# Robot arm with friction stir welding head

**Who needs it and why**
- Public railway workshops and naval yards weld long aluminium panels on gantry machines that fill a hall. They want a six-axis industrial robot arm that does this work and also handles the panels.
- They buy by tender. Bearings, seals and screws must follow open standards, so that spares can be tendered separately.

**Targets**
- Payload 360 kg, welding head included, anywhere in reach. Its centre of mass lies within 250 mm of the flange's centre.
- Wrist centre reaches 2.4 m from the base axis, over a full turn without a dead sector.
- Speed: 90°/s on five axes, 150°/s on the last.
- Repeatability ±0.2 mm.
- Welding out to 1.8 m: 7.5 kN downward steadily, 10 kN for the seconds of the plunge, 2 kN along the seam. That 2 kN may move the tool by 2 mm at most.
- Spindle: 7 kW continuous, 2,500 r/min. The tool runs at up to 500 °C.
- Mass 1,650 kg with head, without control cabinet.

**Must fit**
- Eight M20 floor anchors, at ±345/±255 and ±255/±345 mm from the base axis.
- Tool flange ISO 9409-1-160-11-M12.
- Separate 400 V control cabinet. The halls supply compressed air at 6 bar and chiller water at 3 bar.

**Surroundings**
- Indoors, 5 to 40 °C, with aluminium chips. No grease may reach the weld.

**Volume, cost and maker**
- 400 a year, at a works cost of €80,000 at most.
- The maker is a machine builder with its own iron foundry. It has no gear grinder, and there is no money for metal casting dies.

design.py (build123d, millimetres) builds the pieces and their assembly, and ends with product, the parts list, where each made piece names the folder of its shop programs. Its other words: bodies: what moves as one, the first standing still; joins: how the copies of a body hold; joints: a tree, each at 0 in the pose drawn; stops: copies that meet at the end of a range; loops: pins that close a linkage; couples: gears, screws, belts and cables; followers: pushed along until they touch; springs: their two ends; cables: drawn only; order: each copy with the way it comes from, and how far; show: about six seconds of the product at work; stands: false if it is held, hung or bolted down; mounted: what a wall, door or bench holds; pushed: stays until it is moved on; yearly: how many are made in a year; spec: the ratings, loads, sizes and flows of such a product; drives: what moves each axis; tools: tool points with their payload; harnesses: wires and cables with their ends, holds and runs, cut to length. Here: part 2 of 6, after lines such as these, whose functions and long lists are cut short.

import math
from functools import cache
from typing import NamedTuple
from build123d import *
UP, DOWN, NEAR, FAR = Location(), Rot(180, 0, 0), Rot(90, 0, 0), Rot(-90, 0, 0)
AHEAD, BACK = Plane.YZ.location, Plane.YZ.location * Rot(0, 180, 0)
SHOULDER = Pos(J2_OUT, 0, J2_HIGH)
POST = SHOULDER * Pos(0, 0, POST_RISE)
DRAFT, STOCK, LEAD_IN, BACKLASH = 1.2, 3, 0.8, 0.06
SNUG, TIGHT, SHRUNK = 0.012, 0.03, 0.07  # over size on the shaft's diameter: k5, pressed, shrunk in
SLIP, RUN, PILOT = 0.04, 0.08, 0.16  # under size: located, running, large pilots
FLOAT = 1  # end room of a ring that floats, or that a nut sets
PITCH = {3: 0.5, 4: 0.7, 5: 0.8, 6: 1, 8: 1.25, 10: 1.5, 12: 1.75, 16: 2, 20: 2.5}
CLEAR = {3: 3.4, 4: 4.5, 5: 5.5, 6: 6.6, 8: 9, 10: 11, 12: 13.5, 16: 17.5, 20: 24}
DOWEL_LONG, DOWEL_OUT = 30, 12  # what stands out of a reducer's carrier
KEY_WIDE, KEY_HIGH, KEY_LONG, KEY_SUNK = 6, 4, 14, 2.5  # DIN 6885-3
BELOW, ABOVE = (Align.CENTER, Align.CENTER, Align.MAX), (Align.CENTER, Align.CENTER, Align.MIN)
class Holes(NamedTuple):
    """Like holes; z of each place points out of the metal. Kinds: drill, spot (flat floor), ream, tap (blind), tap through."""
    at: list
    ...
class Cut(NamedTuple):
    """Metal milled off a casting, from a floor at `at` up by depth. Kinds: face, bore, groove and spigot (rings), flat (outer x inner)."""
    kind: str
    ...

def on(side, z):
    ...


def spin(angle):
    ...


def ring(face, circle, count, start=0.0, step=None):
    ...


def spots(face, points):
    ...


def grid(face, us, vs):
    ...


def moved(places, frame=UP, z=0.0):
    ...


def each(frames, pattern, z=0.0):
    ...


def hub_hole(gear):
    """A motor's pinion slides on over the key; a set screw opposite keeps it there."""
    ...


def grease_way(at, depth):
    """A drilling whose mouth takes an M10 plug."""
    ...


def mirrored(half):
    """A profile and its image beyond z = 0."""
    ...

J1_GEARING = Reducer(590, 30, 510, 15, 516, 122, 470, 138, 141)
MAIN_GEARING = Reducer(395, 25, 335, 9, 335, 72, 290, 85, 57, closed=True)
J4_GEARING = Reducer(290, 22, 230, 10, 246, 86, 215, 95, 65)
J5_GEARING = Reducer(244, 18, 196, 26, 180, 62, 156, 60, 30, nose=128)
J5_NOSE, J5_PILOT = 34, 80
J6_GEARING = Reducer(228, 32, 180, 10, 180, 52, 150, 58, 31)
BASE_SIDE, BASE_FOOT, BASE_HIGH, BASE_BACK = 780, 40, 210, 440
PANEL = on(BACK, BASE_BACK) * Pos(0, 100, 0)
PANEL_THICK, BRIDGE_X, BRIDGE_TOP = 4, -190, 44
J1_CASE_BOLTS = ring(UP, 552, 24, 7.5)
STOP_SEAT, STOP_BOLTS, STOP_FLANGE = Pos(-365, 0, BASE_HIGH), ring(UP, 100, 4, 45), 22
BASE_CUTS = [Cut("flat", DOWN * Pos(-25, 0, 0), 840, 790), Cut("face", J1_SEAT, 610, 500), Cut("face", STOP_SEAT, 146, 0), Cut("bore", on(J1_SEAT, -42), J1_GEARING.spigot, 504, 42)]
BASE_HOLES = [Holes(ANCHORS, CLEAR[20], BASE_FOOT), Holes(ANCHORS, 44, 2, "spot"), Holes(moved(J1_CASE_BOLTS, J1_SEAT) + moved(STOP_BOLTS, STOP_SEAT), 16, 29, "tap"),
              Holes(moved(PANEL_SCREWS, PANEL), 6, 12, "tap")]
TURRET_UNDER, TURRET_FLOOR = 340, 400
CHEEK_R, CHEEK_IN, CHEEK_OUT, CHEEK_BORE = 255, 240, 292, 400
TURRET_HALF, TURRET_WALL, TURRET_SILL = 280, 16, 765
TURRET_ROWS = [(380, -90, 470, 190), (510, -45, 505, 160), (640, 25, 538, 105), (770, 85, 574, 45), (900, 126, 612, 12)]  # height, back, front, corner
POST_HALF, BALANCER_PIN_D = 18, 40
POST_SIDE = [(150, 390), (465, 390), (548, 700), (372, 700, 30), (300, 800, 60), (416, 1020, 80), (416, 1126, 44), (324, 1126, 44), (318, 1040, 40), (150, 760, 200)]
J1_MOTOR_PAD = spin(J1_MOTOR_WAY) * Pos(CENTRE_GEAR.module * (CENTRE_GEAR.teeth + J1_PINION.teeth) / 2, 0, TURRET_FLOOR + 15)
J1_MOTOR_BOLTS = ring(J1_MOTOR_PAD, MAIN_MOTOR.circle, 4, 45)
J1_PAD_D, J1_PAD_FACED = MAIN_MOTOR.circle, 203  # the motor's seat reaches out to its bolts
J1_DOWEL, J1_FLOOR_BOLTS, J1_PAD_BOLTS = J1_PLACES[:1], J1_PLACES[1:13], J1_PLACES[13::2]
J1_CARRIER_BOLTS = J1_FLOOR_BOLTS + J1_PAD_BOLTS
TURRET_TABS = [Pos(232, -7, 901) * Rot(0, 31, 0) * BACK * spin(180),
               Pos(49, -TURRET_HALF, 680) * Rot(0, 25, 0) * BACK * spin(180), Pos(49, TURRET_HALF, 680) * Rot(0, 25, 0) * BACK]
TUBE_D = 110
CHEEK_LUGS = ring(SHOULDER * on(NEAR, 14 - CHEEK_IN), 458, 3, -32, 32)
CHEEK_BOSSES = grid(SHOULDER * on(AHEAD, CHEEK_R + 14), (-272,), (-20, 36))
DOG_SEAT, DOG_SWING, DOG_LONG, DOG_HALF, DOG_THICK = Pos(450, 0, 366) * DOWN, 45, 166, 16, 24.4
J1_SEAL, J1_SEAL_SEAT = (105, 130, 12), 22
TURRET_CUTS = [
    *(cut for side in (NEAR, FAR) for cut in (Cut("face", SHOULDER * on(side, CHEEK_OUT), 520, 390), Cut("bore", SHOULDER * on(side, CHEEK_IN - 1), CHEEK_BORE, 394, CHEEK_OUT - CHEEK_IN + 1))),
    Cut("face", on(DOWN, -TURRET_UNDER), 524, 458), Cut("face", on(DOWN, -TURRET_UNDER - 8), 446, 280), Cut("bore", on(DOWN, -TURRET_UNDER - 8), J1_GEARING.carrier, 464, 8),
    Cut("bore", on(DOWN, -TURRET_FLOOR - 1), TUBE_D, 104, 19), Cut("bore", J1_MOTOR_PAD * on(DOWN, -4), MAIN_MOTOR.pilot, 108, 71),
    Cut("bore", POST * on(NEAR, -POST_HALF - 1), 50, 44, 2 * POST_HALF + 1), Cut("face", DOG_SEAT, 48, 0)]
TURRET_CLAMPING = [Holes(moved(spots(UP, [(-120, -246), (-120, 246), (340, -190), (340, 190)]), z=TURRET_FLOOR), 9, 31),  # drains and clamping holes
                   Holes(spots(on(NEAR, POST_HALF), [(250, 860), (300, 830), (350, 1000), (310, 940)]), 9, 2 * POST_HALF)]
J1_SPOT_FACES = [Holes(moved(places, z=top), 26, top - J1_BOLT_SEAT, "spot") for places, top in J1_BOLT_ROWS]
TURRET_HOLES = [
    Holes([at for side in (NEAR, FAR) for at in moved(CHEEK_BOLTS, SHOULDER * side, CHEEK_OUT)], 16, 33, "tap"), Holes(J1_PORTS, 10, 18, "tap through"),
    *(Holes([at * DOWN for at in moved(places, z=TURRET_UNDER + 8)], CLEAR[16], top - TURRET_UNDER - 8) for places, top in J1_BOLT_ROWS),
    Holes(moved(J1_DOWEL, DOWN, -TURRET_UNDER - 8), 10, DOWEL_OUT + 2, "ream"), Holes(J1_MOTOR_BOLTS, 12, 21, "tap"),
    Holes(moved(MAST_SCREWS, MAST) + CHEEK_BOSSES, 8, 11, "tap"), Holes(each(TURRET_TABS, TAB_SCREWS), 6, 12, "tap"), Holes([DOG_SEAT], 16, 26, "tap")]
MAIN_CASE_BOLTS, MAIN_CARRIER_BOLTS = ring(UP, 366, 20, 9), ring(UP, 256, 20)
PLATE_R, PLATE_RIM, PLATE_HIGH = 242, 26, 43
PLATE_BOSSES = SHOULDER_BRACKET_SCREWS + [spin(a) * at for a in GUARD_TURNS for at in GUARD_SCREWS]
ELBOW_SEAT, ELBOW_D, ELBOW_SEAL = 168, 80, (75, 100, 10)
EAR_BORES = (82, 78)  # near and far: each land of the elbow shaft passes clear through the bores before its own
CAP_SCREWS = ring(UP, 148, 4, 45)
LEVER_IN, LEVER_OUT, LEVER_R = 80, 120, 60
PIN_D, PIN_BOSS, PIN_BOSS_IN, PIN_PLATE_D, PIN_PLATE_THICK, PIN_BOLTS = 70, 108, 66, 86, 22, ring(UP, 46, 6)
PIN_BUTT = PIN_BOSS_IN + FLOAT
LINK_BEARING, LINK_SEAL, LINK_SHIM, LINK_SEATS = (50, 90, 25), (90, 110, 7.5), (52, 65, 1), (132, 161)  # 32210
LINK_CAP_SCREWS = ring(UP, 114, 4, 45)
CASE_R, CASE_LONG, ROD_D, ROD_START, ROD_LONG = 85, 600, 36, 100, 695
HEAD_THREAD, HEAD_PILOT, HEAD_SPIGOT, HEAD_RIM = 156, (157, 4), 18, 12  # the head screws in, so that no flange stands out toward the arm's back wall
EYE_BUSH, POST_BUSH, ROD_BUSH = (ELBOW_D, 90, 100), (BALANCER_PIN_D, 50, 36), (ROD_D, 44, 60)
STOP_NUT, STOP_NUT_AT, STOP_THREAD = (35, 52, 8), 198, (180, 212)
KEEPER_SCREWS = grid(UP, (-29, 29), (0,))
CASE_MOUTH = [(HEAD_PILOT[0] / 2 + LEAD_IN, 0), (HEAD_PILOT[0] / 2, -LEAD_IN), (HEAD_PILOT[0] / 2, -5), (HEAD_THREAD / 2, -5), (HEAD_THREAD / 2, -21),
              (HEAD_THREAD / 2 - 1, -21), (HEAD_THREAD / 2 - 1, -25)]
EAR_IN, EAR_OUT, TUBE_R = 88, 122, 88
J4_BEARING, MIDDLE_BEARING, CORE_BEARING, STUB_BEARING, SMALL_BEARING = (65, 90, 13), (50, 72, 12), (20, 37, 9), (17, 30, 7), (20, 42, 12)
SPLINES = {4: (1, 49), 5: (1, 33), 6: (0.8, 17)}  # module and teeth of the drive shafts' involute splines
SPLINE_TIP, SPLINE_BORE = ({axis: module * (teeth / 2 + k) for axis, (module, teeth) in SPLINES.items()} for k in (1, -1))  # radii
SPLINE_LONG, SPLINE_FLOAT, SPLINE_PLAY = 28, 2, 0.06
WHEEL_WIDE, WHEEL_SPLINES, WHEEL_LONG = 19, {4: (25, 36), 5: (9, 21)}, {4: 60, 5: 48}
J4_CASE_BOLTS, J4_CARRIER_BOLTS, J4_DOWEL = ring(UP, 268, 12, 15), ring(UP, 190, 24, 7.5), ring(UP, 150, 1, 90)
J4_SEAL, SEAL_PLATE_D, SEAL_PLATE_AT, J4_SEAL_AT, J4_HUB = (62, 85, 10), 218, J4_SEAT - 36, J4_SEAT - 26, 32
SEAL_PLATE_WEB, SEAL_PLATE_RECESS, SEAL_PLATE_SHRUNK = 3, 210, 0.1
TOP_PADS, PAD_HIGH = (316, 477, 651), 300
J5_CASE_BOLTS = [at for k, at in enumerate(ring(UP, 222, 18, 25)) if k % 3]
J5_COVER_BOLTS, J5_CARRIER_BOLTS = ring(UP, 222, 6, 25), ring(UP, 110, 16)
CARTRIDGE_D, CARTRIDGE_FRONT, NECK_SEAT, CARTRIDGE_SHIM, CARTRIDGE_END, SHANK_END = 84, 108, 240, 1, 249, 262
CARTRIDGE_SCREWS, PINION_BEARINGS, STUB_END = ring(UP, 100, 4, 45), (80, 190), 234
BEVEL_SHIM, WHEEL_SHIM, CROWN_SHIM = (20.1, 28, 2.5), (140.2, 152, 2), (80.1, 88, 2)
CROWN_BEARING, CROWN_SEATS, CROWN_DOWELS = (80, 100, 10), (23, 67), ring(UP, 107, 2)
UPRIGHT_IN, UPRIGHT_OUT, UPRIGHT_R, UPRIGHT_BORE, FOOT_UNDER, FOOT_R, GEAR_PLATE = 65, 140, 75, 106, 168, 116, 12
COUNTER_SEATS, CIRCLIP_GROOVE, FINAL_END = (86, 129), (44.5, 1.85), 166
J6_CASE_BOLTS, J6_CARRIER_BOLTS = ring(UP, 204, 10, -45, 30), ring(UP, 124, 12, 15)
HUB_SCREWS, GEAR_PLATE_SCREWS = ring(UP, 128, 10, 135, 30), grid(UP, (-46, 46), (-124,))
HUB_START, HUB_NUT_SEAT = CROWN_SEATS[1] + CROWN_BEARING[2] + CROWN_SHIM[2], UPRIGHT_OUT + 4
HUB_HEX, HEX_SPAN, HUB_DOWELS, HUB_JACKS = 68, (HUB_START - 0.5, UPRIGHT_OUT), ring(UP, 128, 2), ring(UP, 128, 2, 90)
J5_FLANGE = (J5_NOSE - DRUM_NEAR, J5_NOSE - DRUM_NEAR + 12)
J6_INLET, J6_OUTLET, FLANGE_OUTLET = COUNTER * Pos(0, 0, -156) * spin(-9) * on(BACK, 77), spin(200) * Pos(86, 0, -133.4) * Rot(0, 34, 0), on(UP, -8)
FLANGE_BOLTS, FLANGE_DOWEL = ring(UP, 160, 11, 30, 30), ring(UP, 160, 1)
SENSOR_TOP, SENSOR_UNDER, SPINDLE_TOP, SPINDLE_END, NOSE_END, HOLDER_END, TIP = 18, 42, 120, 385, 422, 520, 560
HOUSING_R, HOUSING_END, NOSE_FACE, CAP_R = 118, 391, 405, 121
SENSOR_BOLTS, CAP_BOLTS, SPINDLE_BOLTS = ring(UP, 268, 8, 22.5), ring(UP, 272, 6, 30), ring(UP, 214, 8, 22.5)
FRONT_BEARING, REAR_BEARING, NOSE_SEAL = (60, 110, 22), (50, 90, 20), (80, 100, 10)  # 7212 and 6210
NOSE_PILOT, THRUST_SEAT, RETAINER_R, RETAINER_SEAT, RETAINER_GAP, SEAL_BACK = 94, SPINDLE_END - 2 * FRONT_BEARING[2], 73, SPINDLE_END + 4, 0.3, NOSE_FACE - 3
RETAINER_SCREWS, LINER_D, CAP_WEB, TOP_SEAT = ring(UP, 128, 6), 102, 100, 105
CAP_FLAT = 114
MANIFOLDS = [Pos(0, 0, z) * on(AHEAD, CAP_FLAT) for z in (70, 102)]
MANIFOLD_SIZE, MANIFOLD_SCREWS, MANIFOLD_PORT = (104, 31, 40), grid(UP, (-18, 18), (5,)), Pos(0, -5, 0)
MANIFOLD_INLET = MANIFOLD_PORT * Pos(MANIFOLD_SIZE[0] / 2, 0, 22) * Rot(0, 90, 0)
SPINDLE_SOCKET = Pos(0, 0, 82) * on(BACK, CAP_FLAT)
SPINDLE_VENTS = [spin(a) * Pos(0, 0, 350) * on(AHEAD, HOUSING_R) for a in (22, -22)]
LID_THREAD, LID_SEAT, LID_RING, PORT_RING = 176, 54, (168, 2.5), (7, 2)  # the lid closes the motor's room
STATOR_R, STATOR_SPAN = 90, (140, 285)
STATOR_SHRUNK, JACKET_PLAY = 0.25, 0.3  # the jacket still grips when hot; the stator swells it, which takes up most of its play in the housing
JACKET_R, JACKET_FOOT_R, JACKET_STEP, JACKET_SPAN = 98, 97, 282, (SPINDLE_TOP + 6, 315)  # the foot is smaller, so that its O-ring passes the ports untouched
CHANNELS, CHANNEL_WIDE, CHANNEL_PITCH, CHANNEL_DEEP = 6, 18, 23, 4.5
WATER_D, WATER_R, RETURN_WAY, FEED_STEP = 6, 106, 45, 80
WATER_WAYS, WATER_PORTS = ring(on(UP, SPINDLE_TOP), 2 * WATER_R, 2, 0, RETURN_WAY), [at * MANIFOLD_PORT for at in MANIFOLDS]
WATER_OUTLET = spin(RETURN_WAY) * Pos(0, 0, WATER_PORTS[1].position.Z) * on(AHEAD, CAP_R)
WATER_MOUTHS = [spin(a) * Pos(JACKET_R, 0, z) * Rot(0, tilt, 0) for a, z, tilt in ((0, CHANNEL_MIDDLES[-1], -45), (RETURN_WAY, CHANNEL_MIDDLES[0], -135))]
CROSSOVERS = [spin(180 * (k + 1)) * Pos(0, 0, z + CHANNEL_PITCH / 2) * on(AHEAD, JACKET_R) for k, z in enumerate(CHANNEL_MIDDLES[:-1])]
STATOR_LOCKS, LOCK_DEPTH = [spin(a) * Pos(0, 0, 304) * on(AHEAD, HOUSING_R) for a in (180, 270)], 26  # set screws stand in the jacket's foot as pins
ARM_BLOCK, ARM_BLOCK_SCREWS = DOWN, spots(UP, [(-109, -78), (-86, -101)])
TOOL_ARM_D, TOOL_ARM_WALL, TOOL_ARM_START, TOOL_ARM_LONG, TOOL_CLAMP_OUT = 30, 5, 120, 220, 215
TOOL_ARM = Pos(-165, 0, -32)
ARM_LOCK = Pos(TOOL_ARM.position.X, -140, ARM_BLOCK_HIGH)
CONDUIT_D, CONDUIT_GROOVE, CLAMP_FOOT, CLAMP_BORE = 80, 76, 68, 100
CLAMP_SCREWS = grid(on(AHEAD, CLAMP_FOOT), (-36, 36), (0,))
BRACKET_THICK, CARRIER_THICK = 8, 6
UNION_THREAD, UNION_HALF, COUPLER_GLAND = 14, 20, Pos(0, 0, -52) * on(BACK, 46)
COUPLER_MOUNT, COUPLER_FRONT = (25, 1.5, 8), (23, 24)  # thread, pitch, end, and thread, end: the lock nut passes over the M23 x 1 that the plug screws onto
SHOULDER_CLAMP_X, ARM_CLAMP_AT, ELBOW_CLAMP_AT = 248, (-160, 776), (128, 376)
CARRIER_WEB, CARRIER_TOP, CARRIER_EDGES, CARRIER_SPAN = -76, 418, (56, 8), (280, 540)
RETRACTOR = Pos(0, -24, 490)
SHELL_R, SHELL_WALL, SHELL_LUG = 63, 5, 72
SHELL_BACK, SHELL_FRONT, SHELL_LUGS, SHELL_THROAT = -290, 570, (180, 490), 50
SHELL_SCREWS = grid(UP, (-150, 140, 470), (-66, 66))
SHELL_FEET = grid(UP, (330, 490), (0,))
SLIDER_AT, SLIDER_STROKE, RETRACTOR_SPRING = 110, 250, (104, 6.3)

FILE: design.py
RETRACTOR_FITTED = SHELL_FRONT - 18 - SLIDER_AT - 40
CARRIER_BEND = 8
CARRIER_TONGUE = [(CARRIER_SPAN[0], 398), (180, 398, 10), (150, 426, 8), (104, 426, 6), (104, 326, 6), (150, 326, 8), (180, 340, 10), (CARRIER_SPAN[0], 340)]
SOCKET_PLATE_THICK = 4
USER_SOCKETS = grid(UP, (-425, -362), (26,))
BOX_SIZE, BOX_POCKET, BOX_FLOOR = (150, 48, 34), (132, 40, 7), 5
BOX = on(NEAR, -CARRIER_WEB) * Pos(425, 372, 0)
BOX_SCREWS, LID_SCREWS, BOARD_SCREWS = spots(UP, [(-50, 12), (50, -12)]), grid(UP, (-70, 70), (-19, 19)), grid(UP, (-25, 25), (-12, 12))
BOARD_SIZE, BOARD_SEAT = (60, 34, 1.6), 8

# ---------------------------------------------------------------- turned profiles: radius, along the axis, chamfer
CABLE_TUBE = [(48, 0, 2), (J1_SEAL[0] / 2, 0, 1.5), (J1_SEAL[0] / 2, 24), (54, 26), (54, 166), ((TUBE_D + SHRUNK) / 2, 168), ((TUBE_D + SHRUNK) / 2, 185), (62, 185), (62, 193, 1),
              (48, 193, 3)]
STOP_POST = [(0, 0), (65, 0, 1), (65, STOP_FLANGE, 1), (36, STOP_FLANGE), (33, STOP_FLANGE + 3), (18, 126), (18, 154, 2), (0, 154)]
ELBOW_END = [(ELBOW_SEAL[0] / 2, 131), (ELBOW_SEAL[0] / 2, ELBOW_SEAT - FLOAT, 1), ((70 + TIGHT) / 2, ELBOW_SEAT - FLOAT), ((70 + TIGHT) / 2, 203), (35, 204), (35, 223, 1.5), (0, 223)]
ELBOW_SHAFT = [*mirrored(ELBOW_END)[len(ELBOW_END):], (45, -131, 1), (45, -EAR_OUT - 0.5), ((EAR_BORES[0] + SHRUNK) / 2, -EAR_OUT - 0.5), ((EAR_BORES[0] + SHRUNK) / 2, -85, 0.6),
               ((ELBOW_D - RUN) / 2, -85), ((ELBOW_D - RUN) / 2, 85, 0.4), ((EAR_BORES[1] + SHRUNK) / 2, 85), ((EAR_BORES[1] + SHRUNK) / 2, 131, 1), *ELBOW_END]
ELBOW_CAP = [(0, 0), (56, 0), (56, -5), (62.5 - PILOT / 2, -5, 0.8), (62.5 - PILOT / 2, 0), (82, 0), (82, 10, 1), (0, 10)]
PIN_SHOULDER = LINK_SEATS[0] - LINK_SHIM[2]
LINK_PIN = [(0, PIN_BUTT), ((PIN_D + SHRUNK) / 2, PIN_BUTT, 1), ((PIN_D + SHRUNK) / 2, LEVER_OUT - 0.6), (PIN_D / 2 + 0.6, LEVER_OUT), (LINK_SEAL[0] / 2, LEVER_OUT), (LINK_SEAL[0] / 2, PIN_SHOULDER - 1, 1),
            (LINK_SHIM[1] / 2, PIN_SHOULDER - 1), (LINK_SHIM[1] / 2, PIN_SHOULDER), (25.9, PIN_SHOULDER), ((50 + TIGHT) / 2, LINK_SEATS[0]),
            ((50 + TIGHT) / 2, 181), (25, 182), (25, 199, 1.2), (0, 199)]
PIN_PLATE = [(0, 0), (PIN_PLATE_D / 2, 0), (PIN_PLATE_D / 2, PIN_PLATE_THICK, 6), (0, PIN_PLATE_THICK)]
LINK_CAP = [(0, 9), (39, 9), (39, -4), (45 - SLIP / 2, -4, 0.8), (45 - SLIP / 2, 0), (65, 0), (65, 6, 1), (46, 6), (46, 14, 2), (0, 14)]
HEAD_HUB = HEAD_RIM - 8 - ROD_BUSH[2]
BALANCER_HEAD = [(22, HEAD_HUB, 0.8), (29, HEAD_HUB, 2), (29, -HEAD_SPIGOT), (HEAD_THREAD / 2, -HEAD_SPIGOT, 1.3), (HEAD_THREAD / 2, -HEAD_PILOT[1]), ((HEAD_PILOT[0] - PILOT) / 2, -HEAD_PILOT[1]),
                 ((HEAD_PILOT[0] - PILOT) / 2, 0), (CASE_R, 0), (CASE_R, HEAD_RIM, 3), (19, HEAD_RIM, 0.5), (19, HEAD_HUB + ROD_BUSH[2]), (22, HEAD_HUB + ROD_BUSH[2])]
BALANCER_ROD = [(0, -36), (15, -36, 1.5), (15, 0), (16.5, 0), (16.5, STOP_THREAD[0]), (STOP_NUT[0] / 2, STOP_THREAD[0] + 1), (STOP_NUT[0] / 2, STOP_THREAD[1] + 3),
                ((ROD_D - RUN) / 2, STOP_THREAD[1] + 3.5), ((ROD_D - RUN) / 2, ROD_LONG, 0.5), (15, ROD_LONG), (15, ROD_LONG + 38, 1.5), (0, ROD_LONG + 38)]
PISTON = [(16, 0), (71, 0, 1), (71, 16, 1), (30, 38), (15, 38), (15, 4), (16, 4)]
BALANCER_PIN = [(0, -39), ((BALANCER_PIN_D - SLIP) / 2, -39, 1), ((BALANCER_PIN_D - SLIP) / 2, 39), (37, 39), (37, 44, 1), (0, 44)]
# J5's shaft is hollow up to its hexagon, and winds up 0.9 mrad at the rated torque
J5_SHAFT = [(0, 70), (23, 70), (23, J5_FLANGE[0] - 4, 1), ((J5_PILOT - SLIP) / 2, J5_FLANGE[0] - 4, 0.8), ((J5_PILOT - SLIP) / 2, J5_FLANGE[0]), (J5_GEARING.nose / 2, J5_FLANGE[0], 0.8),
            (J5_GEARING.nose / 2, J5_FLANGE[1], 0.5), (45, J5_FLANGE[1], 1.5), (45, CROWN_SEATS[0] - CROWN_SHIM[2], 0.5), ((CROWN_BEARING[0] + SNUG) / 2, CROWN_SEATS[0] - CROWN_SHIM[2]),
            ((CROWN_BEARING[0] + SNUG) / 2, HEX_SPAN[0]), (39.5, HEX_SPAN[0]), (39.5, HEX_SPAN[1], 1), (32.5, HEX_SPAN[1]), (32.5, 157, 1.5), (0, 157)]
J5_HUB = [(33.5, HUB_START, 1.5), (45, HUB_START), (50, HUB_START + 2), (50, 134), (53 - PILOT / 2, 134, 0.8), (53 - PILOT / 2, UPRIGHT_OUT), (74, UPRIGHT_OUT), (74, 152, 2), (50, 152, 1),
          (50, HUB_NUT_SEAT), (33.5, HUB_NUT_SEAT)]
J6_SLEEVE = [(40.1, CROWN_SEATS[0] + CROWN_BEARING[2], 0.4), (43.5, CROWN_SEATS[0] + CROWN_BEARING[2], 0.4), (43.5, CROWN_SEATS[1], 0.4), (40.1, CROWN_SEATS[1], 0.4)]
SEAL_PLATE = [(33, J4_SEAL_AT - SEAL_PLATE_WEB, 0.5), (SEAL_PLATE_RECESS / 2, J4_SEAL_AT - SEAL_PLATE_WEB, 1), (SEAL_PLATE_RECESS / 2, SEAL_PLATE_AT, 0.5),
              ((SEAL_PLATE_D + SEAL_PLATE_SHRUNK) / 2, SEAL_PLATE_AT, 1), ((SEAL_PLATE_D + SEAL_PLATE_SHRUNK) / 2, J4_SEAL_AT, 0.5), (50, J4_SEAL_AT),
              (50, J4_SEAL_AT + J4_SEAL[2] + 1, 0.5), (J4_SEAL[1] / 2, J4_SEAL_AT + J4_SEAL[2] + 1, 0.8), (J4_SEAL[1] / 2, J4_SEAL_AT), (33, J4_SEAL_AT)]
CARTRIDGE_SEATS = (CARTRIDGE_FRONT, CARTRIDGE_END - MIDDLE_BEARING[2])
CARTRIDGE = [(36, CARTRIDGE_FRONT, 0.6), (41, CARTRIDGE_FRONT, 1), (41, 164), ((CARTRIDGE_D - SLIP) / 2, 167), ((CARTRIDGE_D - SLIP) / 2, NECK_SEAT + CARTRIDGE_SHIM), (57, NECK_SEAT + CARTRIDGE_SHIM),
             (57, CARTRIDGE_END, 0.8), (36, CARTRIDGE_END, 0.6), (36, CARTRIDGE_SEATS[1]), (34, CARTRIDGE_SEATS[1]), (34, CARTRIDGE_FRONT + MIDDLE_BEARING[2]),
             (36, CARTRIDGE_FRONT + MIDDLE_BEARING[2])]
COUNTERSHAFT = [(0, 56), ((20 + SNUG) / 2, 56, 0.8), ((20 + SNUG) / 2, COUNTER_SEATS[0] + SMALL_BEARING[2]), (12.5, COUNTER_SEATS[0] + SMALL_BEARING[2]), (12.5, COUNTER_SEATS[1]),
                ((20 + SNUG) / 2, COUNTER_SEATS[1]), ((20 + SNUG) / 2, FINAL_END, 0.8), (0, FINAL_END)]
TOOL_FLANGE = [(0, -32), (75, -32), (75, -36, 0.8), (93, -36), (93, -48, 1), (100, -48, 2), (100, 0, 1), (50, 0, 0.8), (50, -8), (0, -8)]
ADAPTER = [(30, -6, 1), (50 - SLIP / 2, -6, 0.8), (50 - SLIP / 2, 0), (146, 0, 1), (146, SENSOR_TOP, 1), (95 - SLIP / 2, SENSOR_TOP), (95 - SLIP / 2, SENSOR_TOP + 3, 0.8), (30, SENSOR_TOP + 3, 1)]
SPINDLE_CAP = [(LID_THREAD / 2, SENSOR_UNDER - 3), (95 - SLIP / 2, SENSOR_UNDER - 3, 0.8), (95 - SLIP / 2, SENSOR_UNDER), (146, SENSOR_UNDER, 1), (146, 54, 1), (CAP_R, 54), (CAP_R, SPINDLE_TOP, 1),
               (JACKET_R - SLIP / 2, SPINDLE_TOP), (JACKET_R - SLIP / 2, SPINDLE_TOP + 5, 0.8), (LINER_D / 2, SPINDLE_TOP + 5), (LINER_D / 2, CAP_WEB, 0.8), (82, CAP_WEB), (82, LID_SEAT),
               (LID_THREAD / 2 - 0.75, LID_SEAT), (LID_THREAD / 2 - 0.75, LID_SEAT - 3), (LID_THREAD / 2, LID_SEAT - 3)]
SPINDLE_LID = [(0, 40), (LID_THREAD / 2, 40, 1), (LID_THREAD / 2, LID_SEAT - 5), (87, LID_SEAT - 4), (87, LID_SEAT - 2), (LID_RING[0] / 2, LID_SEAT - 2), (LID_RING[0] / 2, LID_SEAT),
               (72, LID_SEAT), (72, 46, 2), (0, 46)]
SPINDLE_HOUSING = [(JACKET_R + 1, SPINDLE_TOP), (HOUSING_R, SPINDLE_TOP, 1), (HOUSING_R, HOUSING_END, 1), (NOSE_PILOT, HOUSING_END, 0.8), (NOSE_PILOT, JACKET_SPAN[1]), (JACKET_FOOT_R, JACKET_SPAN[1]),
                   (JACKET_FOOT_R, JACKET_STEP + 4), (JACKET_R, JACKET_STEP + 1), (JACKET_R, SPINDLE_TOP + 2)]
COOLING_JACKET = [(STATOR_R - STATOR_SHRUNK / 2, JACKET_SPAN[0], 1), (JACKET_R - JACKET_PLAY / 2, JACKET_SPAN[0], 0.5), (JACKET_R - JACKET_PLAY / 2, JACKET_STEP - 1),
                  (JACKET_FOOT_R - JACKET_PLAY / 2, JACKET_STEP), (JACKET_FOOT_R - JACKET_PLAY / 2, JACKET_SPAN[1], 1), (84, JACKET_SPAN[1], 0.5), (84, STATOR_SPAN[1]),
                  (STATOR_R - STATOR_SHRUNK / 2, STATOR_SPAN[1])]
BEARING_LINER = [(40, CAP_WEB - 3, 0.5), (55, CAP_WEB - 3, 0.5), (55, CAP_WEB), ((LINER_D + SHRUNK) / 2, CAP_WEB), ((LINER_D + SHRUNK) / 2, SPINDLE_TOP + 5, 0.8),
                 ((REAR_BEARING[1] + SLIP) / 2, SPINDLE_TOP + 5, 0.8), ((REAR_BEARING[1] + SLIP) / 2, TOP_SEAT - FLOAT), (40, TOP_SEAT - FLOAT)]
NOSE_CAP = [(49, THRUST_SEAT - 6, 0.5), (68, THRUST_SEAT - 6, 2), (68, SPINDLE_END - 19), (87, SPINDLE_END), (NOSE_PILOT - SNUG / 2, SPINDLE_END, 0.8), (NOSE_PILOT - SNUG / 2, HOUSING_END),
            (HOUSING_R, HOUSING_END, 1), (HOUSING_R, NOSE_FACE, 2), (RETAINER_R + RETAINER_GAP, NOSE_FACE, 0.5), (RETAINER_R + RETAINER_GAP, RETAINER_SEAT),
            ((FRONT_BEARING[1] - SNUG) / 2, RETAINER_SEAT, 0.8), ((FRONT_BEARING[1] - SNUG) / 2, THRUST_SEAT), (49, THRUST_SEAT)]
BEARING_RETAINER = [(NOSE_SEAL[1] / 2, SPINDLE_END, 0.8), ((FRONT_BEARING[1] - RUN) / 2, SPINDLE_END, 0.5), ((FRONT_BEARING[1] - RUN) / 2, RETAINER_SEAT + RETAINER_GAP),
                    (RETAINER_R, RETAINER_SEAT + RETAINER_GAP, 0.8), (RETAINER_R, NOSE_FACE, 0.5), ((NOSE_SEAL[0] + 1) / 2, NOSE_FACE, 0.5), ((NOSE_SEAL[0] + 1) / 2, SEAL_BACK), (NOSE_SEAL[1] / 2, SEAL_BACK)]
SPINDLE_SHAFT = [(0, TOP_SEAT), ((50 + SNUG) / 2, TOP_SEAT, 1), ((50 + SNUG) / 2, 125), ((56 + SHRUNK) / 2, 125, 0.5), ((56 + SHRUNK) / 2, 327), (30, 327, 1), (30, 345), ((60 + SNUG) / 2, 346), ((60 + SNUG) / 2, SPINDLE_END),
                 (36, SPINDLE_END), (36, 388), (NOSE_SEAL[0] / 2, 388, 1), (NOSE_SEAL[0] / 2, NOSE_END, 1.5), (16, NOSE_END, 0.8), (16, 366), (0, 366)]
TOOL_HOLDER = [(0, 370), (16 - SLIP / 2, 370, 1), (16 - SLIP / 2, NOSE_END), (31, NOSE_END, 0.5), (31, 440, 1), (28, 440), (28, 500), (20, HOLDER_END), (10, HOLDER_END, 0.5), (10, 475), (0, 475)]
HOLDER_GROOVES = [(31, 431, 4, 2.5)]
# Three flutes in the pin stir the metal, and run on as scrolls in the shoulder that lead it inward
PIN_LONG, PIN_ROOT, PIN_END = 5, 3.6, 2.6
FLUTES, FLUTE_D, FLUTE_OUT, SCROLL_R, SCROLL_END, SCROLL_DEEP = 3, 2, 0.5, 5, (0, 6.4), 0.3
STIRRING_TOOL = [(0, 475), (10 - SLIP / 2, 475, 1), (10 - SLIP / 2, 545), (8, 550), (8, TIP - PIN_LONG), (PIN_ROOT, TIP - PIN_LONG, 0.4), (PIN_END, TIP), (0, TIP)]
SLIDER = [(CONDUIT_D / 2 + 1, 0, 3), (56.5, 0, 0.5), (56.5, 40, 0.5), (CONDUIT_D / 2 + 1, 40, 1),
          (CONDUIT_D / 2 + 1, 22), (CONDUIT_GROOVE / 2, 19), (CONDUIT_GROOVE / 2, 17), (CONDUIT_D / 2 + 1, 17)]  # its barb sits in a groove of the conduit
CLAMP_DISC = [(0, 0), (56, 0, 1), (56, 8, 1), (24, 8), (24, 58, 2), (0, 58)]
# Turned threads: male, diameter, pitch, from, to
THREADS = {"Elbow shaft": [(True, 70, 2, 223, 207), (True, 70, 2, -223, -207)], "Link pin": [(True, 50, 1.5, 199, 184)], "J5 shaft": [(True, 65, 2, 157, HUB_NUT_SEAT - 1)],
           "Spindle shaft": [(True, 60, 2, 327, 343)], "Balancer rod": [(True, 30, 2, -36, -3), (True, STOP_NUT[0], 1.5, *STOP_THREAD), (True, 30, 2, ROD_LONG + 38, ROD_LONG + 3)],
           "Spindle cap": [(False, LID_THREAD, 1.5, SENSOR_UNDER - 3, LID_SEAT - 3)], "Spindle lid": [(True, LID_THREAD, 1.5, LID_SEAT - 4, 40)],
           "Balancer case": [(False, HEAD_THREAD, 2, *(CASE_LONG + z for _, z in CASE_MOUTH[3:5]))], "Balancer head": [(True, HEAD_THREAD, 2, -HEAD_SPIGOT, -HEAD_PILOT[1] - 1)],
           "Balancer piston": [(False, 30, 2, 38, 4)], "Clevis": [(False, 30, 2, ROD_START, 60)]}

ELBOW_CAP_HOLES = [Holes(moved(CAP_SCREWS, z=10), CLEAR[6], 10), Holes(moved(CAP_SCREWS, z=10), 11, 4, "spot")]
LINK_NIPPLE, PIN_NIPPLE = on(UP, 14), on(UP, 44)
LINK_CAP_HOLES = [Holes(moved(LINK_CAP_SCREWS, z=6), CLEAR[6], 6), Holes([LINK_NIPPLE], 6, 5, "tap through")]
LINK_PIN_HOLES = [Holes(moved(PIN_BOLTS, DOWN, -PIN_BUTT), 12, 25, "tap")]
PIN_PLATE_HOLES = [Holes(moved(PIN_BOLTS, z=PIN_PLATE_THICK), CLEAR[12], PIN_PLATE_THICK)]
STOP_POST_HOLES = [Holes(moved(STOP_BOLTS, z=STOP_FLANGE), CLEAR[16], STOP_FLANGE)]
BALANCER_ROD_HOLES = [Holes([Pos(0, 0, 150) * on(AHEAD, 16.5)], 8, 33)]  # for the bar that screws it into the clevis
CARTRIDGE_HOLES = [Holes(moved(CARTRIDGE_SCREWS, z=CARTRIDGE_END), CLEAR[6], 8)]
SPINDLE_LID_HOLES = [Holes(ring(on(DOWN, -40), 158, 2), 6, 6, "spot")]  # for a pin spanner
BALANCER_HEAD_HOLES = [Holes(ring(on(UP, HEAD_RIM), 124, 2, 90), 10, 10, "spot"), Holes([Pos(49, 0, HEAD_RIM)], 4, HEAD_RIM + HEAD_SPIGOT)]  # for a pin spanner, and a vent
J5_SHAFT_HOLES = [Holes(moved(J5_CARRIER_BOLTS, DOWN, -J5_FLANGE[0]), CLEAR[10], J5_FLANGE[1] - J5_FLANGE[0])]
J5_HUB_HOLES = [Holes(moved(HUB_SCREWS, z=152), CLEAR[10], 12), Holes(moved(HUB_DOWELS, z=152), 10, 12, "ream"), Holes(moved(HUB_JACKS, z=152), 10, 12, "tap through")]
BALANCER_PIN_HOLES = [Holes(moved(KEEPER_SCREWS, z=44), CLEAR[6], 5), Holes([PIN_NIPPLE], 5, 46), Holes([PIN_NIPPLE], 6, 8, "tap"), Holes([on(AHEAD, BALANCER_PIN_D / 2)], 3, BALANCER_PIN_D)]
TOOL_FLANGE_HOLES = [Holes(J6_CARRIER_BOLTS, CLEAR[10], 32), Holes(J6_CARRIER_BOLTS, 17.5, 12, "spot"), Holes(FLANGE_BOLTS, 12, 22, "tap"), Holes(FLANGE_DOWEL, 10, DOWEL_OUT + 2, "ream"),
                     *grease_way(FLANGE_OUTLET, 25)]
ADAPTER_HOLES = [Holes(moved(FLANGE_BOLTS, z=21), CLEAR[12], 21), Holes(moved(FLANGE_DOWEL, z=21), 10, 21, "ream"), Holes(moved(SENSOR_BOLTS, z=SENSOR_TOP), CLEAR[10], SENSOR_TOP),
                 Holes([ARM_BLOCK * at * on(DOWN, SENSOR_TOP) for at in ARM_BLOCK_SCREWS], 8, SENSOR_TOP, "tap through")]
SPINDLE_CAP_HOLES = [
    Holes(moved(CAP_BOLTS, DOWN, -SENSOR_UNDER), CLEAR[10], 12), Holes(moved(SPINDLE_BOLTS, DOWN, -SENSOR_UNDER), CLEAR[8], 78), Holes(moved(SPINDLE_BOLTS, DOWN, -SENSOR_UNDER), 15, 14, "spot"),
    Holes(ring(on(UP, SPINDLE_TOP + 5), 140, 4), 22, 25), Holes(each(MANIFOLDS, MANIFOLD_SCREWS), 6, 13, "tap"),
    *(Holes([at], WATER_D, SPINDLE_TOP + WATER_D / 2 + 1 - port.position.Z) for at, port in zip(WATER_WAYS, WATER_PORTS)), Holes(WATER_PORTS, WATER_D - 1, CAP_FLAT - WATER_R),
    Holes([WATER_OUTLET], 10, 11, "tap"), Holes([SPINDLE_SOCKET], 20, 34, "tap through", 1.5), Holes([spin(76) * Pos(0, 0, 104) * on(AHEAD, CAP_R)], 6, 7, "tap")]
PORT_RECESS = (PORT_RING[0] + 2 * PORT_RING[1], 0.75 * PORT_RING[1], "spot")
SPINDLE_HOUSING_HOLES = [
    Holes(moved(SPINDLE_BOLTS, DOWN, -SPINDLE_TOP) + moved(SPINDLE_BOLTS, z=HOUSING_END), 8, 19, "tap"), Holes([at * DOWN for at in WATER_WAYS], *PORT_RECESS),
    *(Holes([at * DOWN], WATER_D + 1, deep) for at, deep in zip(WATER_WAYS, (FEED_STEP, 46))), Holes([on(WATER_WAYS[0], FEED_STEP) * DOWN], WATER_D, 66), Holes(moved(WATER_MOUTHS, z=3), WATER_D - 1, 14),
    Holes(SPINDLE_VENTS + STATOR_LOCKS, 10, HOUSING_R - NOSE_PILOT + 1, "tap through"), Holes([spin(62) * Pos(0, 0, 350) * on(AHEAD, HOUSING_R)], 5, 7, "tap")]
COOLING_JACKET_HOLES = [Holes(CROSSOVERS, 16, CHANNEL_DEEP - 0.2, "spot"), Holes(moved(STATOR_LOCKS, z=JACKET_FOOT_R - HOUSING_R), 10.1, LOCK_DEPTH + JACKET_FOOT_R - HOUSING_R, "spot")]
NOSE_CAP_HOLES = [Holes(moved(SPINDLE_BOLTS, z=NOSE_FACE), CLEAR[8], NOSE_FACE - HOUSING_END), Holes(moved(SPINDLE_BOLTS, z=NOSE_FACE), 15, 8, "spot"),
                  Holes(moved(RETAINER_SCREWS, z=RETAINER_SEAT), 6, 10, "tap")]
BEARING_RETAINER_HOLES = [Holes(moved(RETAINER_SCREWS, z=NOSE_FACE), CLEAR[6], NOSE_FACE - RETAINER_SEAT), Holes(moved(RETAINER_SCREWS, z=NOSE_FACE), 11, 8, "spot")]
HOLDER_FLAT, TOOL_FLAT = Pos(0, 0, 413) * on(AHEAD, 14), Pos(0, 0, 490) * on(AHEAD, 8)  # DIN 1835 B shanks
TOOL_HOLDER_CUTS, STIRRING_TOOL_CUTS = [Cut("flat", HOLDER_FLAT, 30, 12)], [Cut("flat", TOOL_FLAT, 30, 12)]
SPINDLE_CAP_CUTS = [Cut("flat", Pos(s * (CAP_FLAT + 11), 0, 54) * spin(90), 110, 22, SPINDLE_TOP - 54) for s in (1, -1)]
SPINDLE_SHAFT_HOLES = [Holes([on(HOLDER_FLAT, 26)], 10, 26.5, "tap through")]
TOOL_HOLDER_HOLES = [Holes([on(TOOL_FLAT, 20)], 10, 20, "tap through")]
CLAMP_DISC_HOLES = [Holes(grid(DOWN, (-36, 36), (0,)), CLEAR[8], 8), Holes(ring(DOWN, 94, 8, 22.5), CLEAR[6], 8),
                    Holes([Pos(0, 0, 32) * on(AHEAD, 24)], TOOL_ARM_D, 48, "ream"), Holes([on(UP, 58)], 10, 13, "tap through")]
CLEVIS_WIDE, CLEVIS_SIDE = 78, [(-38, -38, 37), (38, -38, 37), (38, 60, 20), (26, ROD_START, 3), (-26, ROD_START, 3), (-38, 60, 20)]
CLEVIS_CUTS = [Cut("flat", on(DOWN, -60), 80, 2 * POST_HALF + 4, 98)]
CLEVIS_HOLES = [Holes([on(NEAR, 39)], BALANCER_PIN_D, 78, "ream"), Holes([on(UP, ROD_START)], 30, 42, "tap through", 2), Holes(moved(KEEPER_SCREWS, NEAR, 39), 6, 13, "tap")]
MANIFOLD_HOLES = [Holes(moved(MANIFOLD_SCREWS, z=40), CLEAR[6], 40), Holes(moved(MANIFOLD_SCREWS, z=40), 11, 10, "spot"), Holes([MANIFOLD_PORT * DOWN], WATER_D - 1, 23),
                  Holes([MANIFOLD_PORT * DOWN], *PORT_RECESS), Holes([MANIFOLD_INLET], WATER_D, 56), Holes([MANIFOLD_INLET], 10, 12, "tap")]
ARM_BLOCK_HOLES = [Holes(moved(ARM_BLOCK_SCREWS, z=58), CLEAR[8], 58), Holes([ARM_BLOCK * TOOL_ARM * on(FAR, 157)], TOOL_ARM_D, 62, "ream"), Holes([ARM_LOCK], 10, 13, "tap through")]
SHELL_CUTS = [Cut("flat", DOWN * Pos((SHELL_BACK + SHELL_FRONT) / 2 - 10, 0, 0), 900, 156)]
UPPER_SHELL_HOLES = [Holes(moved(SHELL_SCREWS, z=14), CLEAR[5], 14), Holes(moved(SHELL_SCREWS, z=24), 10, 13, "spot")]
LOWER_SHELL_HOLES = [Holes(moved(SHELL_SCREWS, DOWN), 5, 14, "tap through"), Holes(moved(SHELL_FEET, DOWN, -56), CLEAR[6], 16), Holes(moved(SHELL_FEET, DOWN, -56), 11, 10, "spot")]
BOX_SOCKETS = [Pos(0, 0, 13) * on(side, BOX_SIZE[0] / 2) for side in (BACK, AHEAD)]
BOX_HOLES = [Holes(moved(LID_SCREWS, z=BOX_SIZE[2]), 3, 8, "tap"), Holes(moved(BOARD_SCREWS, DOWN), 3, BOX_FLOOR, "tap through"),
             Holes(moved(BOX_SCREWS, z=BOX_FLOOR), CLEAR[4], BOX_FLOOR), Holes(BOX_SOCKETS, 12, 9, "tap through", 1.5)]
ELBOW_CLAMP = Pos(ELBOW_CLAMP_AT[0], CARRIER_WEB - CLAMP_FOOT, ELBOW_CLAMP_AT[1]) * AHEAD
ELBOW_POWER, *ELBOW_WATER = spots(on(NEAR, -CARRIER_WEB), [(262, 376), (236, 352), (228, 384)])
CARRIER_SCREWS = grid(UP, TOP_PADS[:2], (-40, 40))
CARRIER_HOLES = [
    Holes(moved(CARRIER_SCREWS, z=PAD_HIGH + CARRIER_THICK), CLEAR[10], CARRIER_THICK), Holes(moved(CARRIER_SCREWS[::2], z=CARRIER_TOP), 18, CARRIER_THICK),
    Holes(moved(CLAMP_SCREWS, ELBOW_CLAMP, CARRIER_THICK), CLEAR[8], CARRIER_THICK), Holes(moved(BOX_SCREWS, BOX), 4, CARRIER_THICK, "tap through"),
    Holes(moved(SHELL_FEET, RETRACTOR, -SHELL_LUG), 6, CARRIER_THICK, "tap through"),
    Holes([ELBOW_POWER], COUPLER_MOUNT[0] + 0.5, CARRIER_THICK), Holes(ELBOW_WATER, UNION_THREAD, CARRIER_THICK, "tap through", 1)]

# Holes that bought units come with
CLAMP_HOLES = Holes(CLAMP_SCREWS, 8, 15)
SENSOR_HOLES = [Holes(moved(SENSOR_BOLTS, DOWN, -SENSOR_TOP), 10, 21), Holes(moved(CAP_BOLTS, z=SENSOR_UNDER), 10, 21)]
REDUCER_HOLES = {gearing: ([Holes(moved(case, z=gearing.flange_long), CLEAR[size], gearing.flange_long), *more],
                           Holes(moved(carrier, DOWN, J5_NOSE) if gearing.nose else moved(carrier, z=gearing.long), thread, deep))
                 for gearing, case, size, carrier, thread, deep, *more in (
    (J1_GEARING, J1_CASE_BOLTS, 16, J1_CARRIER_BOLTS, 16, 34), (MAIN_GEARING, MAIN_CASE_BOLTS, 16, MAIN_CARRIER_BOLTS, 16, 29), (J4_GEARING, J4_CASE_BOLTS, 12, J4_CARRIER_BOLTS, 10, 23),
    (J5_GEARING, J5_CASE_BOLTS, 8, J5_CARRIER_BOLTS, 10, 19, Holes(moved(J5_CASE_BOLTS, z=18), 14.5, 9), Holes(moved(J5_COVER_BOLTS, z=18), CLEAR[10], 18)),
    (J6_GEARING, J6_CASE_BOLTS, 8, J6_CARRIER_BOLTS, 10, 23))}
CARRIER_DOWELS = {J1_GEARING: J1_DOWEL, J4_GEARING: J4_DOWEL}


# ================================================================ features
def outline(points, plane=Plane.XY):
    """A closed sketch; a third number rounds that corner."""
    with BuildSketch(plane) as sketch:
        with BuildLine():
            Polyline(*[p[:2] for p in points], close=True)
        make_face()
        for u, v, radius in (p for p in points if len(p) > 2):
            fillet(sketch.vertices().sort_by_distance((u, v, 0))[0], radius)
    return sketch.sketch


def chamfered(profile):
    """The corners of a turned profile, with its chamfers worked in."""
    corners = []
    for before, here, after in zip(profile[-1:] + profile, profile, profile[1:] + profile[:1]):
        for other in (before, after) if len(here) > 2 else (None,):
            share = here[2] / math.dist(here[:2], other[:2]) if other else 0
            corners.append(tuple(here[k] + share * ((other or here)[k] - here[k]) for k in (0, 1)))
    return corners


def revolved(profile, at=UP, mode=Mode.ADD):
    plane = Plane(at)
    revolve(outline(profile, Plane(plane.origin, plane.x_dir, -plane.y_dir)), Axis(plane.origin, plane.z_dir), mode=mode)


def turned(profile):
    revolved(chamfered(profile))


def rod(d, start, end, at=UP, mode=Mode.ADD):
    with Locations(on(at, start)):
        Cylinder(d / 2, end - start, align=ABOVE, mode=mode)

def boss(d, start, end, at=UP, mode=Mode.ADD, draft=2):
    """A drafted round that is d across at its end."""
    with Locations(on(at, start)):
        Cone(d / 2 + (end - start) * math.tan(math.radians(draft)), d / 2, end - start, align=ABOVE, mode=mode)


def prism(points, start, end, at=UP, mode=Mode.ADD):
    plane = Plane(on(at, start))
    extrude(outline(points, plane), abs(end - start), dir=plane.z_dir * math.copysign(1, end - start), mode=mode)


def drafted(points, half, at):
    """A slab that narrows both ways from its parting."""
    extrude(outline(points, Plane(at)), half, both=True, taper=DRAFT)


def oblong(long, wide, radius=0):
    return [(u * long / 2, v * wide / 2, *([radius] if radius else [])) for u, v in ((-1, -1), (1, -1), (1, 1), (-1, 1))]


def octagon(across, corner):
    a, b = across / 2, across / 2 - corner
    return [(a, -b), (a, b), (b, a), (-b, a), (-a, b), (-a, -b), (-b, -a), (b, -a)]


def pad(long, wide, radius, high, slope, at):
    """A cast pad with sloping sides; its top lies at `at`."""
    loft([outline(oblong(long + 2 * grow, wide + 2 * grow, radius + grow), Plane(on(at, z))) for z, grow in ((-high, slope), (0, 0))])


def blend(builder, radius):
    """Rounds the corner in which the last feature meets the rest."""
    fillet(builder.edges(Select.NEW), radius)


def parted(low, high, half, low_corner, high_corner):
    """A rounded section that is drafted both ways from a parting at v = 0."""
    lean = half * math.tan(math.radians(DRAFT))
    return [(low, 0), (low + lean, -half, low_corner), (high - lean, -half, high_corner), (high, 0), (high - lean, half, high_corner), (low + lean, half, low_corner)]


def milled(cuts):
    for kind, at, outer, inner, depth in cuts:
        r, s = outer / 2, inner / 2
        if kind == "flat":
            prism(oblong(outer, inner), 0, depth + 1, at, Mode.SUBTRACT)
        elif kind == "bore":
            revolved([(0, 0), (r, 0), (r, depth - LEAD_IN), (r + LEAD_IN, depth), (0, depth)], at, Mode.SUBTRACT)
        elif kind == "groove":
            rod(outer, 0, depth, at, Mode.SUBTRACT)
        elif kind == "spigot":
            revolved([(s, 0), (r, 0), (r, depth), (s - LEAD_IN, depth), (s, depth - LEAD_IN)], at, Mode.SUBTRACT)
        else:
            revolved([(s, 0), (r, 0), (r, depth + 1), (s, depth + 1)], at, Mode.SUBTRACT)


def drilled(table):
    for at, d, depth, kind, pitch in table:
        with Locations(*at):
            Cylinder(d / 2, depth, align=BELOW, mode=Mode.SUBTRACT)
            if kind == "tap":
                Cylinder((d - PITCH[d]) / 2, depth + 2.5 * PITCH[d], align=BELOW, mode=Mode.SUBTRACT)


def grooved(grooves):
    for r, middle, wide, deep in grooves:
        revolved(mirrored([(r - deep, wide / 2), (r + 1, wide / 2)]), on(UP, middle), Mode.SUBTRACT)


def key_seats(d, middles):
    with BuildSketch(*[Plane(Pos(0, 0, z) * on(AHEAD, d / 2 - KEY_SUNK)) for z in middles]) as seats:
        SlotOverall(KEY_LONG, KEY_WIDE, rotation=90)
    extrude(seats.sketch, KEY_HIGH, mode=Mode.SUBTRACT)


def flank(module, teeth, backlash, heights=()):
    """Radius and half the tooth's angle on a 20 degree involute: at the root and three places up, or at heights in modules over the pitch circle."""
    pitch, angle = module * teeth / 2, math.radians(20)
    base, root, tip = pitch * math.cos(angle), pitch - 1.25 * module, pitch + module
    turns = [(r, math.acos(min(base / r, 1))) for r in [pitch + module * h for h in heights] or (root, max(base, root), pitch, tip)]
    return [(r, (math.pi * module / 2 - backlash) / (2 * pitch) + math.tan(angle) - angle - math.tan(t) + t) for r, t in turns]


def spline_section(axis, socket):
    module, teeth = SPLINES[axis]
    side = flank(module, teeth, 0, (-1.1, 0, 1.25)) if socket else flank(module, teeth, SPLINE_PLAY, (-1.25, 0, 1.1))
    tooth = [(r, -a) for r, a in side] + side[::-1]
    return [(r * math.cos(a + k * math.tau / teeth), r * math.sin(a + k * math.tau / teeth)) for k in range(teeth) for r, a in tooth]


def splined(axis, start, end):
    with BuildSketch(Plane.XY.offset(start)) as gaps:
        Circle(SPLINE_TIP[axis] + 1)
        Polygon(*spline_section(axis, socket=False), align=None, mode=Mode.SUBTRACT)
    extrude(gaps.sketch, end - start, mode=Mode.SUBTRACT)


def spline_socket(axis, start, end):
    prism(spline_section(axis, socket=True), start, end, mode=Mode.SUBTRACT)


def gear_blank(gear, over=0):
    bore, tip = gear.bore / 2, gear.module * (gear.teeth + 2) / 2 + over
    hub = [(gear.hub / 2, 0, 0.8), (gear.hub / 2, gear.start)] if gear.hub else []
    return [*(gear.back or [(bore, 0, 0.6)]), *hub, (tip, gear.start), (tip, gear.end), *(gear.front or [(bore, gear.end, 0.6)])]


def spur_gear(gear, spline=None):
    side, long = flank(gear.module, gear.teeth, BACKLASH * gear.module), max(p[1] for p in gear_blank(gear))
    rise, fall, ahead = ([(r * math.cos(turn + s * a), r * math.sin(turn + s * a)) for r, a in side] for turn, s in ((0, -1), (0, 1), (math.tau / gear.teeth, -1)))
    with BuildLine() as tooth:
        for points in (rise, fall):
            ThreePointArc(*points[1:])
            if side[1][0] > side[0][0]:
                Line(*points[:2])
        Line(rise[3], fall[3])
        Line(fall[0], ahead[0])
    with BuildPart() as part:
        with BuildSketch(Plane.XY.offset(-1)):
            make_face([at * edge for at in ring(UP, 0, gear.teeth) for edge in tooth.edges()])
        extrude(amount=long + 2, dir=(0, 0, 1))
        revolved(chamfered(gear_blank(gear, over=1)), mode=Mode.INTERSECT)
        if spline:
            spline_socket(spline, *WHEEL_SPLINES[spline])
        else:
            prism(oblong(gear.key_top, gear.key_wide), 0, long, Pos(gear.key_top / 2, 0, 0), Mode.SUBTRACT)
        drilled([hub_hole(gear)] if gear.hub else [])
    return part.part


def lathe_piece(profile, holes=()):
    with BuildPart() as part:
        turned(profile)
        drilled(holes)
    return part.part


def casting(skin, room, cuts, holes):
    with BuildPart() as part:
        add(skin)
        if room:
            add(room, mode=Mode.SUBTRACT)
        milled(cuts)
        drilled(holes)
    return part.part


def flat_plate(points, thick, holes, windows=()):
    with BuildPart() as part:
        prism(points, 0, thick)
        drilled([Holes(moved(at, z=thick), d, thick) for at, d in holes])
        for at, window in windows:
            prism(window, 0, thick, at, Mode.SUBTRACT)
    return part.part


# ================================================================ castings: each is its skin, less its cored room, machined
def base_skin():
    with BuildPart() as skin:
        pad(BASE_SIDE, BASE_SIDE, 90, BASE_FOOT + STOCK, 1.5, on(UP, BASE_FOOT))
        revolved([(0, 20), (365, 20), (365, BASE_FOOT - 2), (330, BASE_FOOT + 4, 20), (300, BASE_HIGH + STOCK), (0, BASE_HIGH + STOCK)])
        prism([(-196, -STOCK), (196, -STOCK), (191, 198, 10), (-191, 198, 10)], 200, BASE_BACK, BACK)
        boss(134, -20, STOCK, STOP_SEAT)
        for angle in (45, 135, 225, 315):
            loft([outline(oblong(long, wide, 6), Plane(spin(angle) * Pos(280, 0, z))) for z, long, wide in ((30, 430, 26), (185, 40, 18))])
            blend(skin, 8)
    return skin.part


def base_room():
    with BuildPart() as room:
        revolved([(0, -50), (312, -50), (315, -STOCK), (289, 150, 15), (252, 170), (252, BASE_HIGH + STOCK), (249, BASE_HIGH + 40), (0, BASE_HIGH + 40)])
        prism(oblong(330, 144, 15), -220, 0, PANEL)
        prism(oblong(22, 30, 6), -330, 330, on(UP, BRIDGE_TOP - 15) * AHEAD, Mode.SUBTRACT)  # the cables are tied to this bridge
        prism([(-202, -STOCK), (202, -STOCK), (196, 204), (-196, 204)], BASE_BACK, BASE_BACK + 50, BACK)
    return room.part


def make_base():
    return casting(base_skin(), base_room(), BASE_CUTS, BASE_HOLES)


def turret_skin():
    with BuildPart() as skin:
        loft([outline(parted(back, front, TURRET_HALF, 8, corner), Plane.XY.offset(z)) for z, back, front, corner in TURRET_ROWS])
        prism(parted(-290, 484, TURRET_HALF + 8, 270, 196), TURRET_FLOOR - 30, TURRET_FLOOR + 4)
        blend(skin, 3)
        boss(516, -TURRET_FLOOR + 20, STOCK - TURRET_UNDER, DOWN)
        boss(42, -6, STOCK, DOG_SEAT)
        for s in (1, -1):
            prism([(-50, s * DOG_HALF), (-120, s * DOG_HALF), (-120, s * 52, 8), (-50, s * 42, 8)], -6, DOG_THICK, DOG_SEAT * spin(-s * DOG_SWING))
        revolved(mirrored([(CHEEK_R + 6, 0), (CHEEK_R, CHEEK_OUT + STOCK, 8), (0, CHEEK_OUT + STOCK)]), SHOULDER * FAR)
        for at in CHEEK_BOSSES:
            boss(22, -20, 0, at, draft=8)
        for at in TURRET_TABS[1:]:
            prism(oblong(20, 48, 3), -30, 0, at)
        for side, v in ((NEAR, 1), (FAR, -1)):
            pad(190, 60, 14, 22, 14, on(side, TURRET_HALF + 12) * Pos(185, v * 590, 0) * spin(v * -55))
            blend(skin, 8)
    return skin.part


def turret_room():
    inner = TURRET_HALF - TURRET_WALL
    with BuildPart() as room:
        loft([outline(parted(-350, front - TURRET_WALL, inner, 8, max(corner - TURRET_WALL, 8)), Plane.XY.offset(z)) for z, _, front, corner in TURRET_ROWS])
        split(bisect_by=Plane.XY.offset(TURRET_FLOOR))
        for side in (NEAR, FAR):
            revolved([(0, CHEEK_IN), (CHEEK_R + 12, CHEEK_IN), (CHEEK_R + 60, inner + 4), (0, inner + 4)], SHOULDER * side, Mode.SUBTRACT)
        prism([(-CHEEK_IN, TURRET_SILL, 24), (CHEEK_IN, TURRET_SILL, 24), (CHEEK_IN, 1260), (-CHEEK_IN, 1260)], -340, 690, AHEAD)
        revolved(mirrored([(197, CHEEK_OUT + STOCK), (194, 350), (0, 350)]), SHOULDER * FAR)
        prism(POST_SIDE, -POST_HALF, POST_HALF, NEAR, Mode.SUBTRACT)
        for at in TURRET_TABS:
            prism(oblong(20, 48, 3), -30, 0, at, Mode.SUBTRACT)
        for at in CHEEK_LUGS:
            prism(oblong(42, 64, 6), -20, 0, at, Mode.SUBTRACT)
        for d, top, at in ((J1_PAD_D, STOCK, J1_MOTOR_PAD), *((34, -1, at) for at in J1_MOTOR_BOLTS)):
            rod(d, -20, top, at, Mode.SUBTRACT)
        rod(TUBE_D - 2 * STOCK, 370, 410)
        rod(44, -30, 30, POST * NEAR)
        revolved([(0, 290), (265, 290), (265, TURRET_UNDER - STOCK), (232, TURRET_UNDER - STOCK), (232, TURRET_UNDER + 5), (143, TURRET_UNDER + 5), (143, TURRET_FLOOR - 18), (0, TURRET_FLOOR - 18)])
        rod(108, -78, 10, J1_MOTOR_PAD)
    return room.part


def make_turret():
    with BuildPart() as turret:
        add(casting(turret_skin(), turret_room(), TURRET_CUTS, TURRET_CLAMPING + TURRET_HOLES + J1_SPOT_FACES))
        rod(J1_PAD_FACED, 0, STOCK + 1, J1_MOTOR_PAD, Mode.SUBTRACT)
    return turret.part


def motor_plate_skin():
    with BuildPart() as skin:
        revolved([(53, 0), (172, 0), (174, -13), (203, -13), (204, -STOCK), (PLATE_R, -STOCK), (PLATE_R + 0.5, 0), (PLATE_R - 0.5, PLATE_RIM + STOCK, 7),
                  (152, PLATE_RIM + STOCK, 3), (148, PLATE_HIGH + STOCK), (54.5, PLATE_HIGH + STOCK)])
        for at in PLATE_BOSSES:
            boss(22, PLATE_RIM, PLATE_HIGH + STOCK, at, draft=5)
    return skin.part
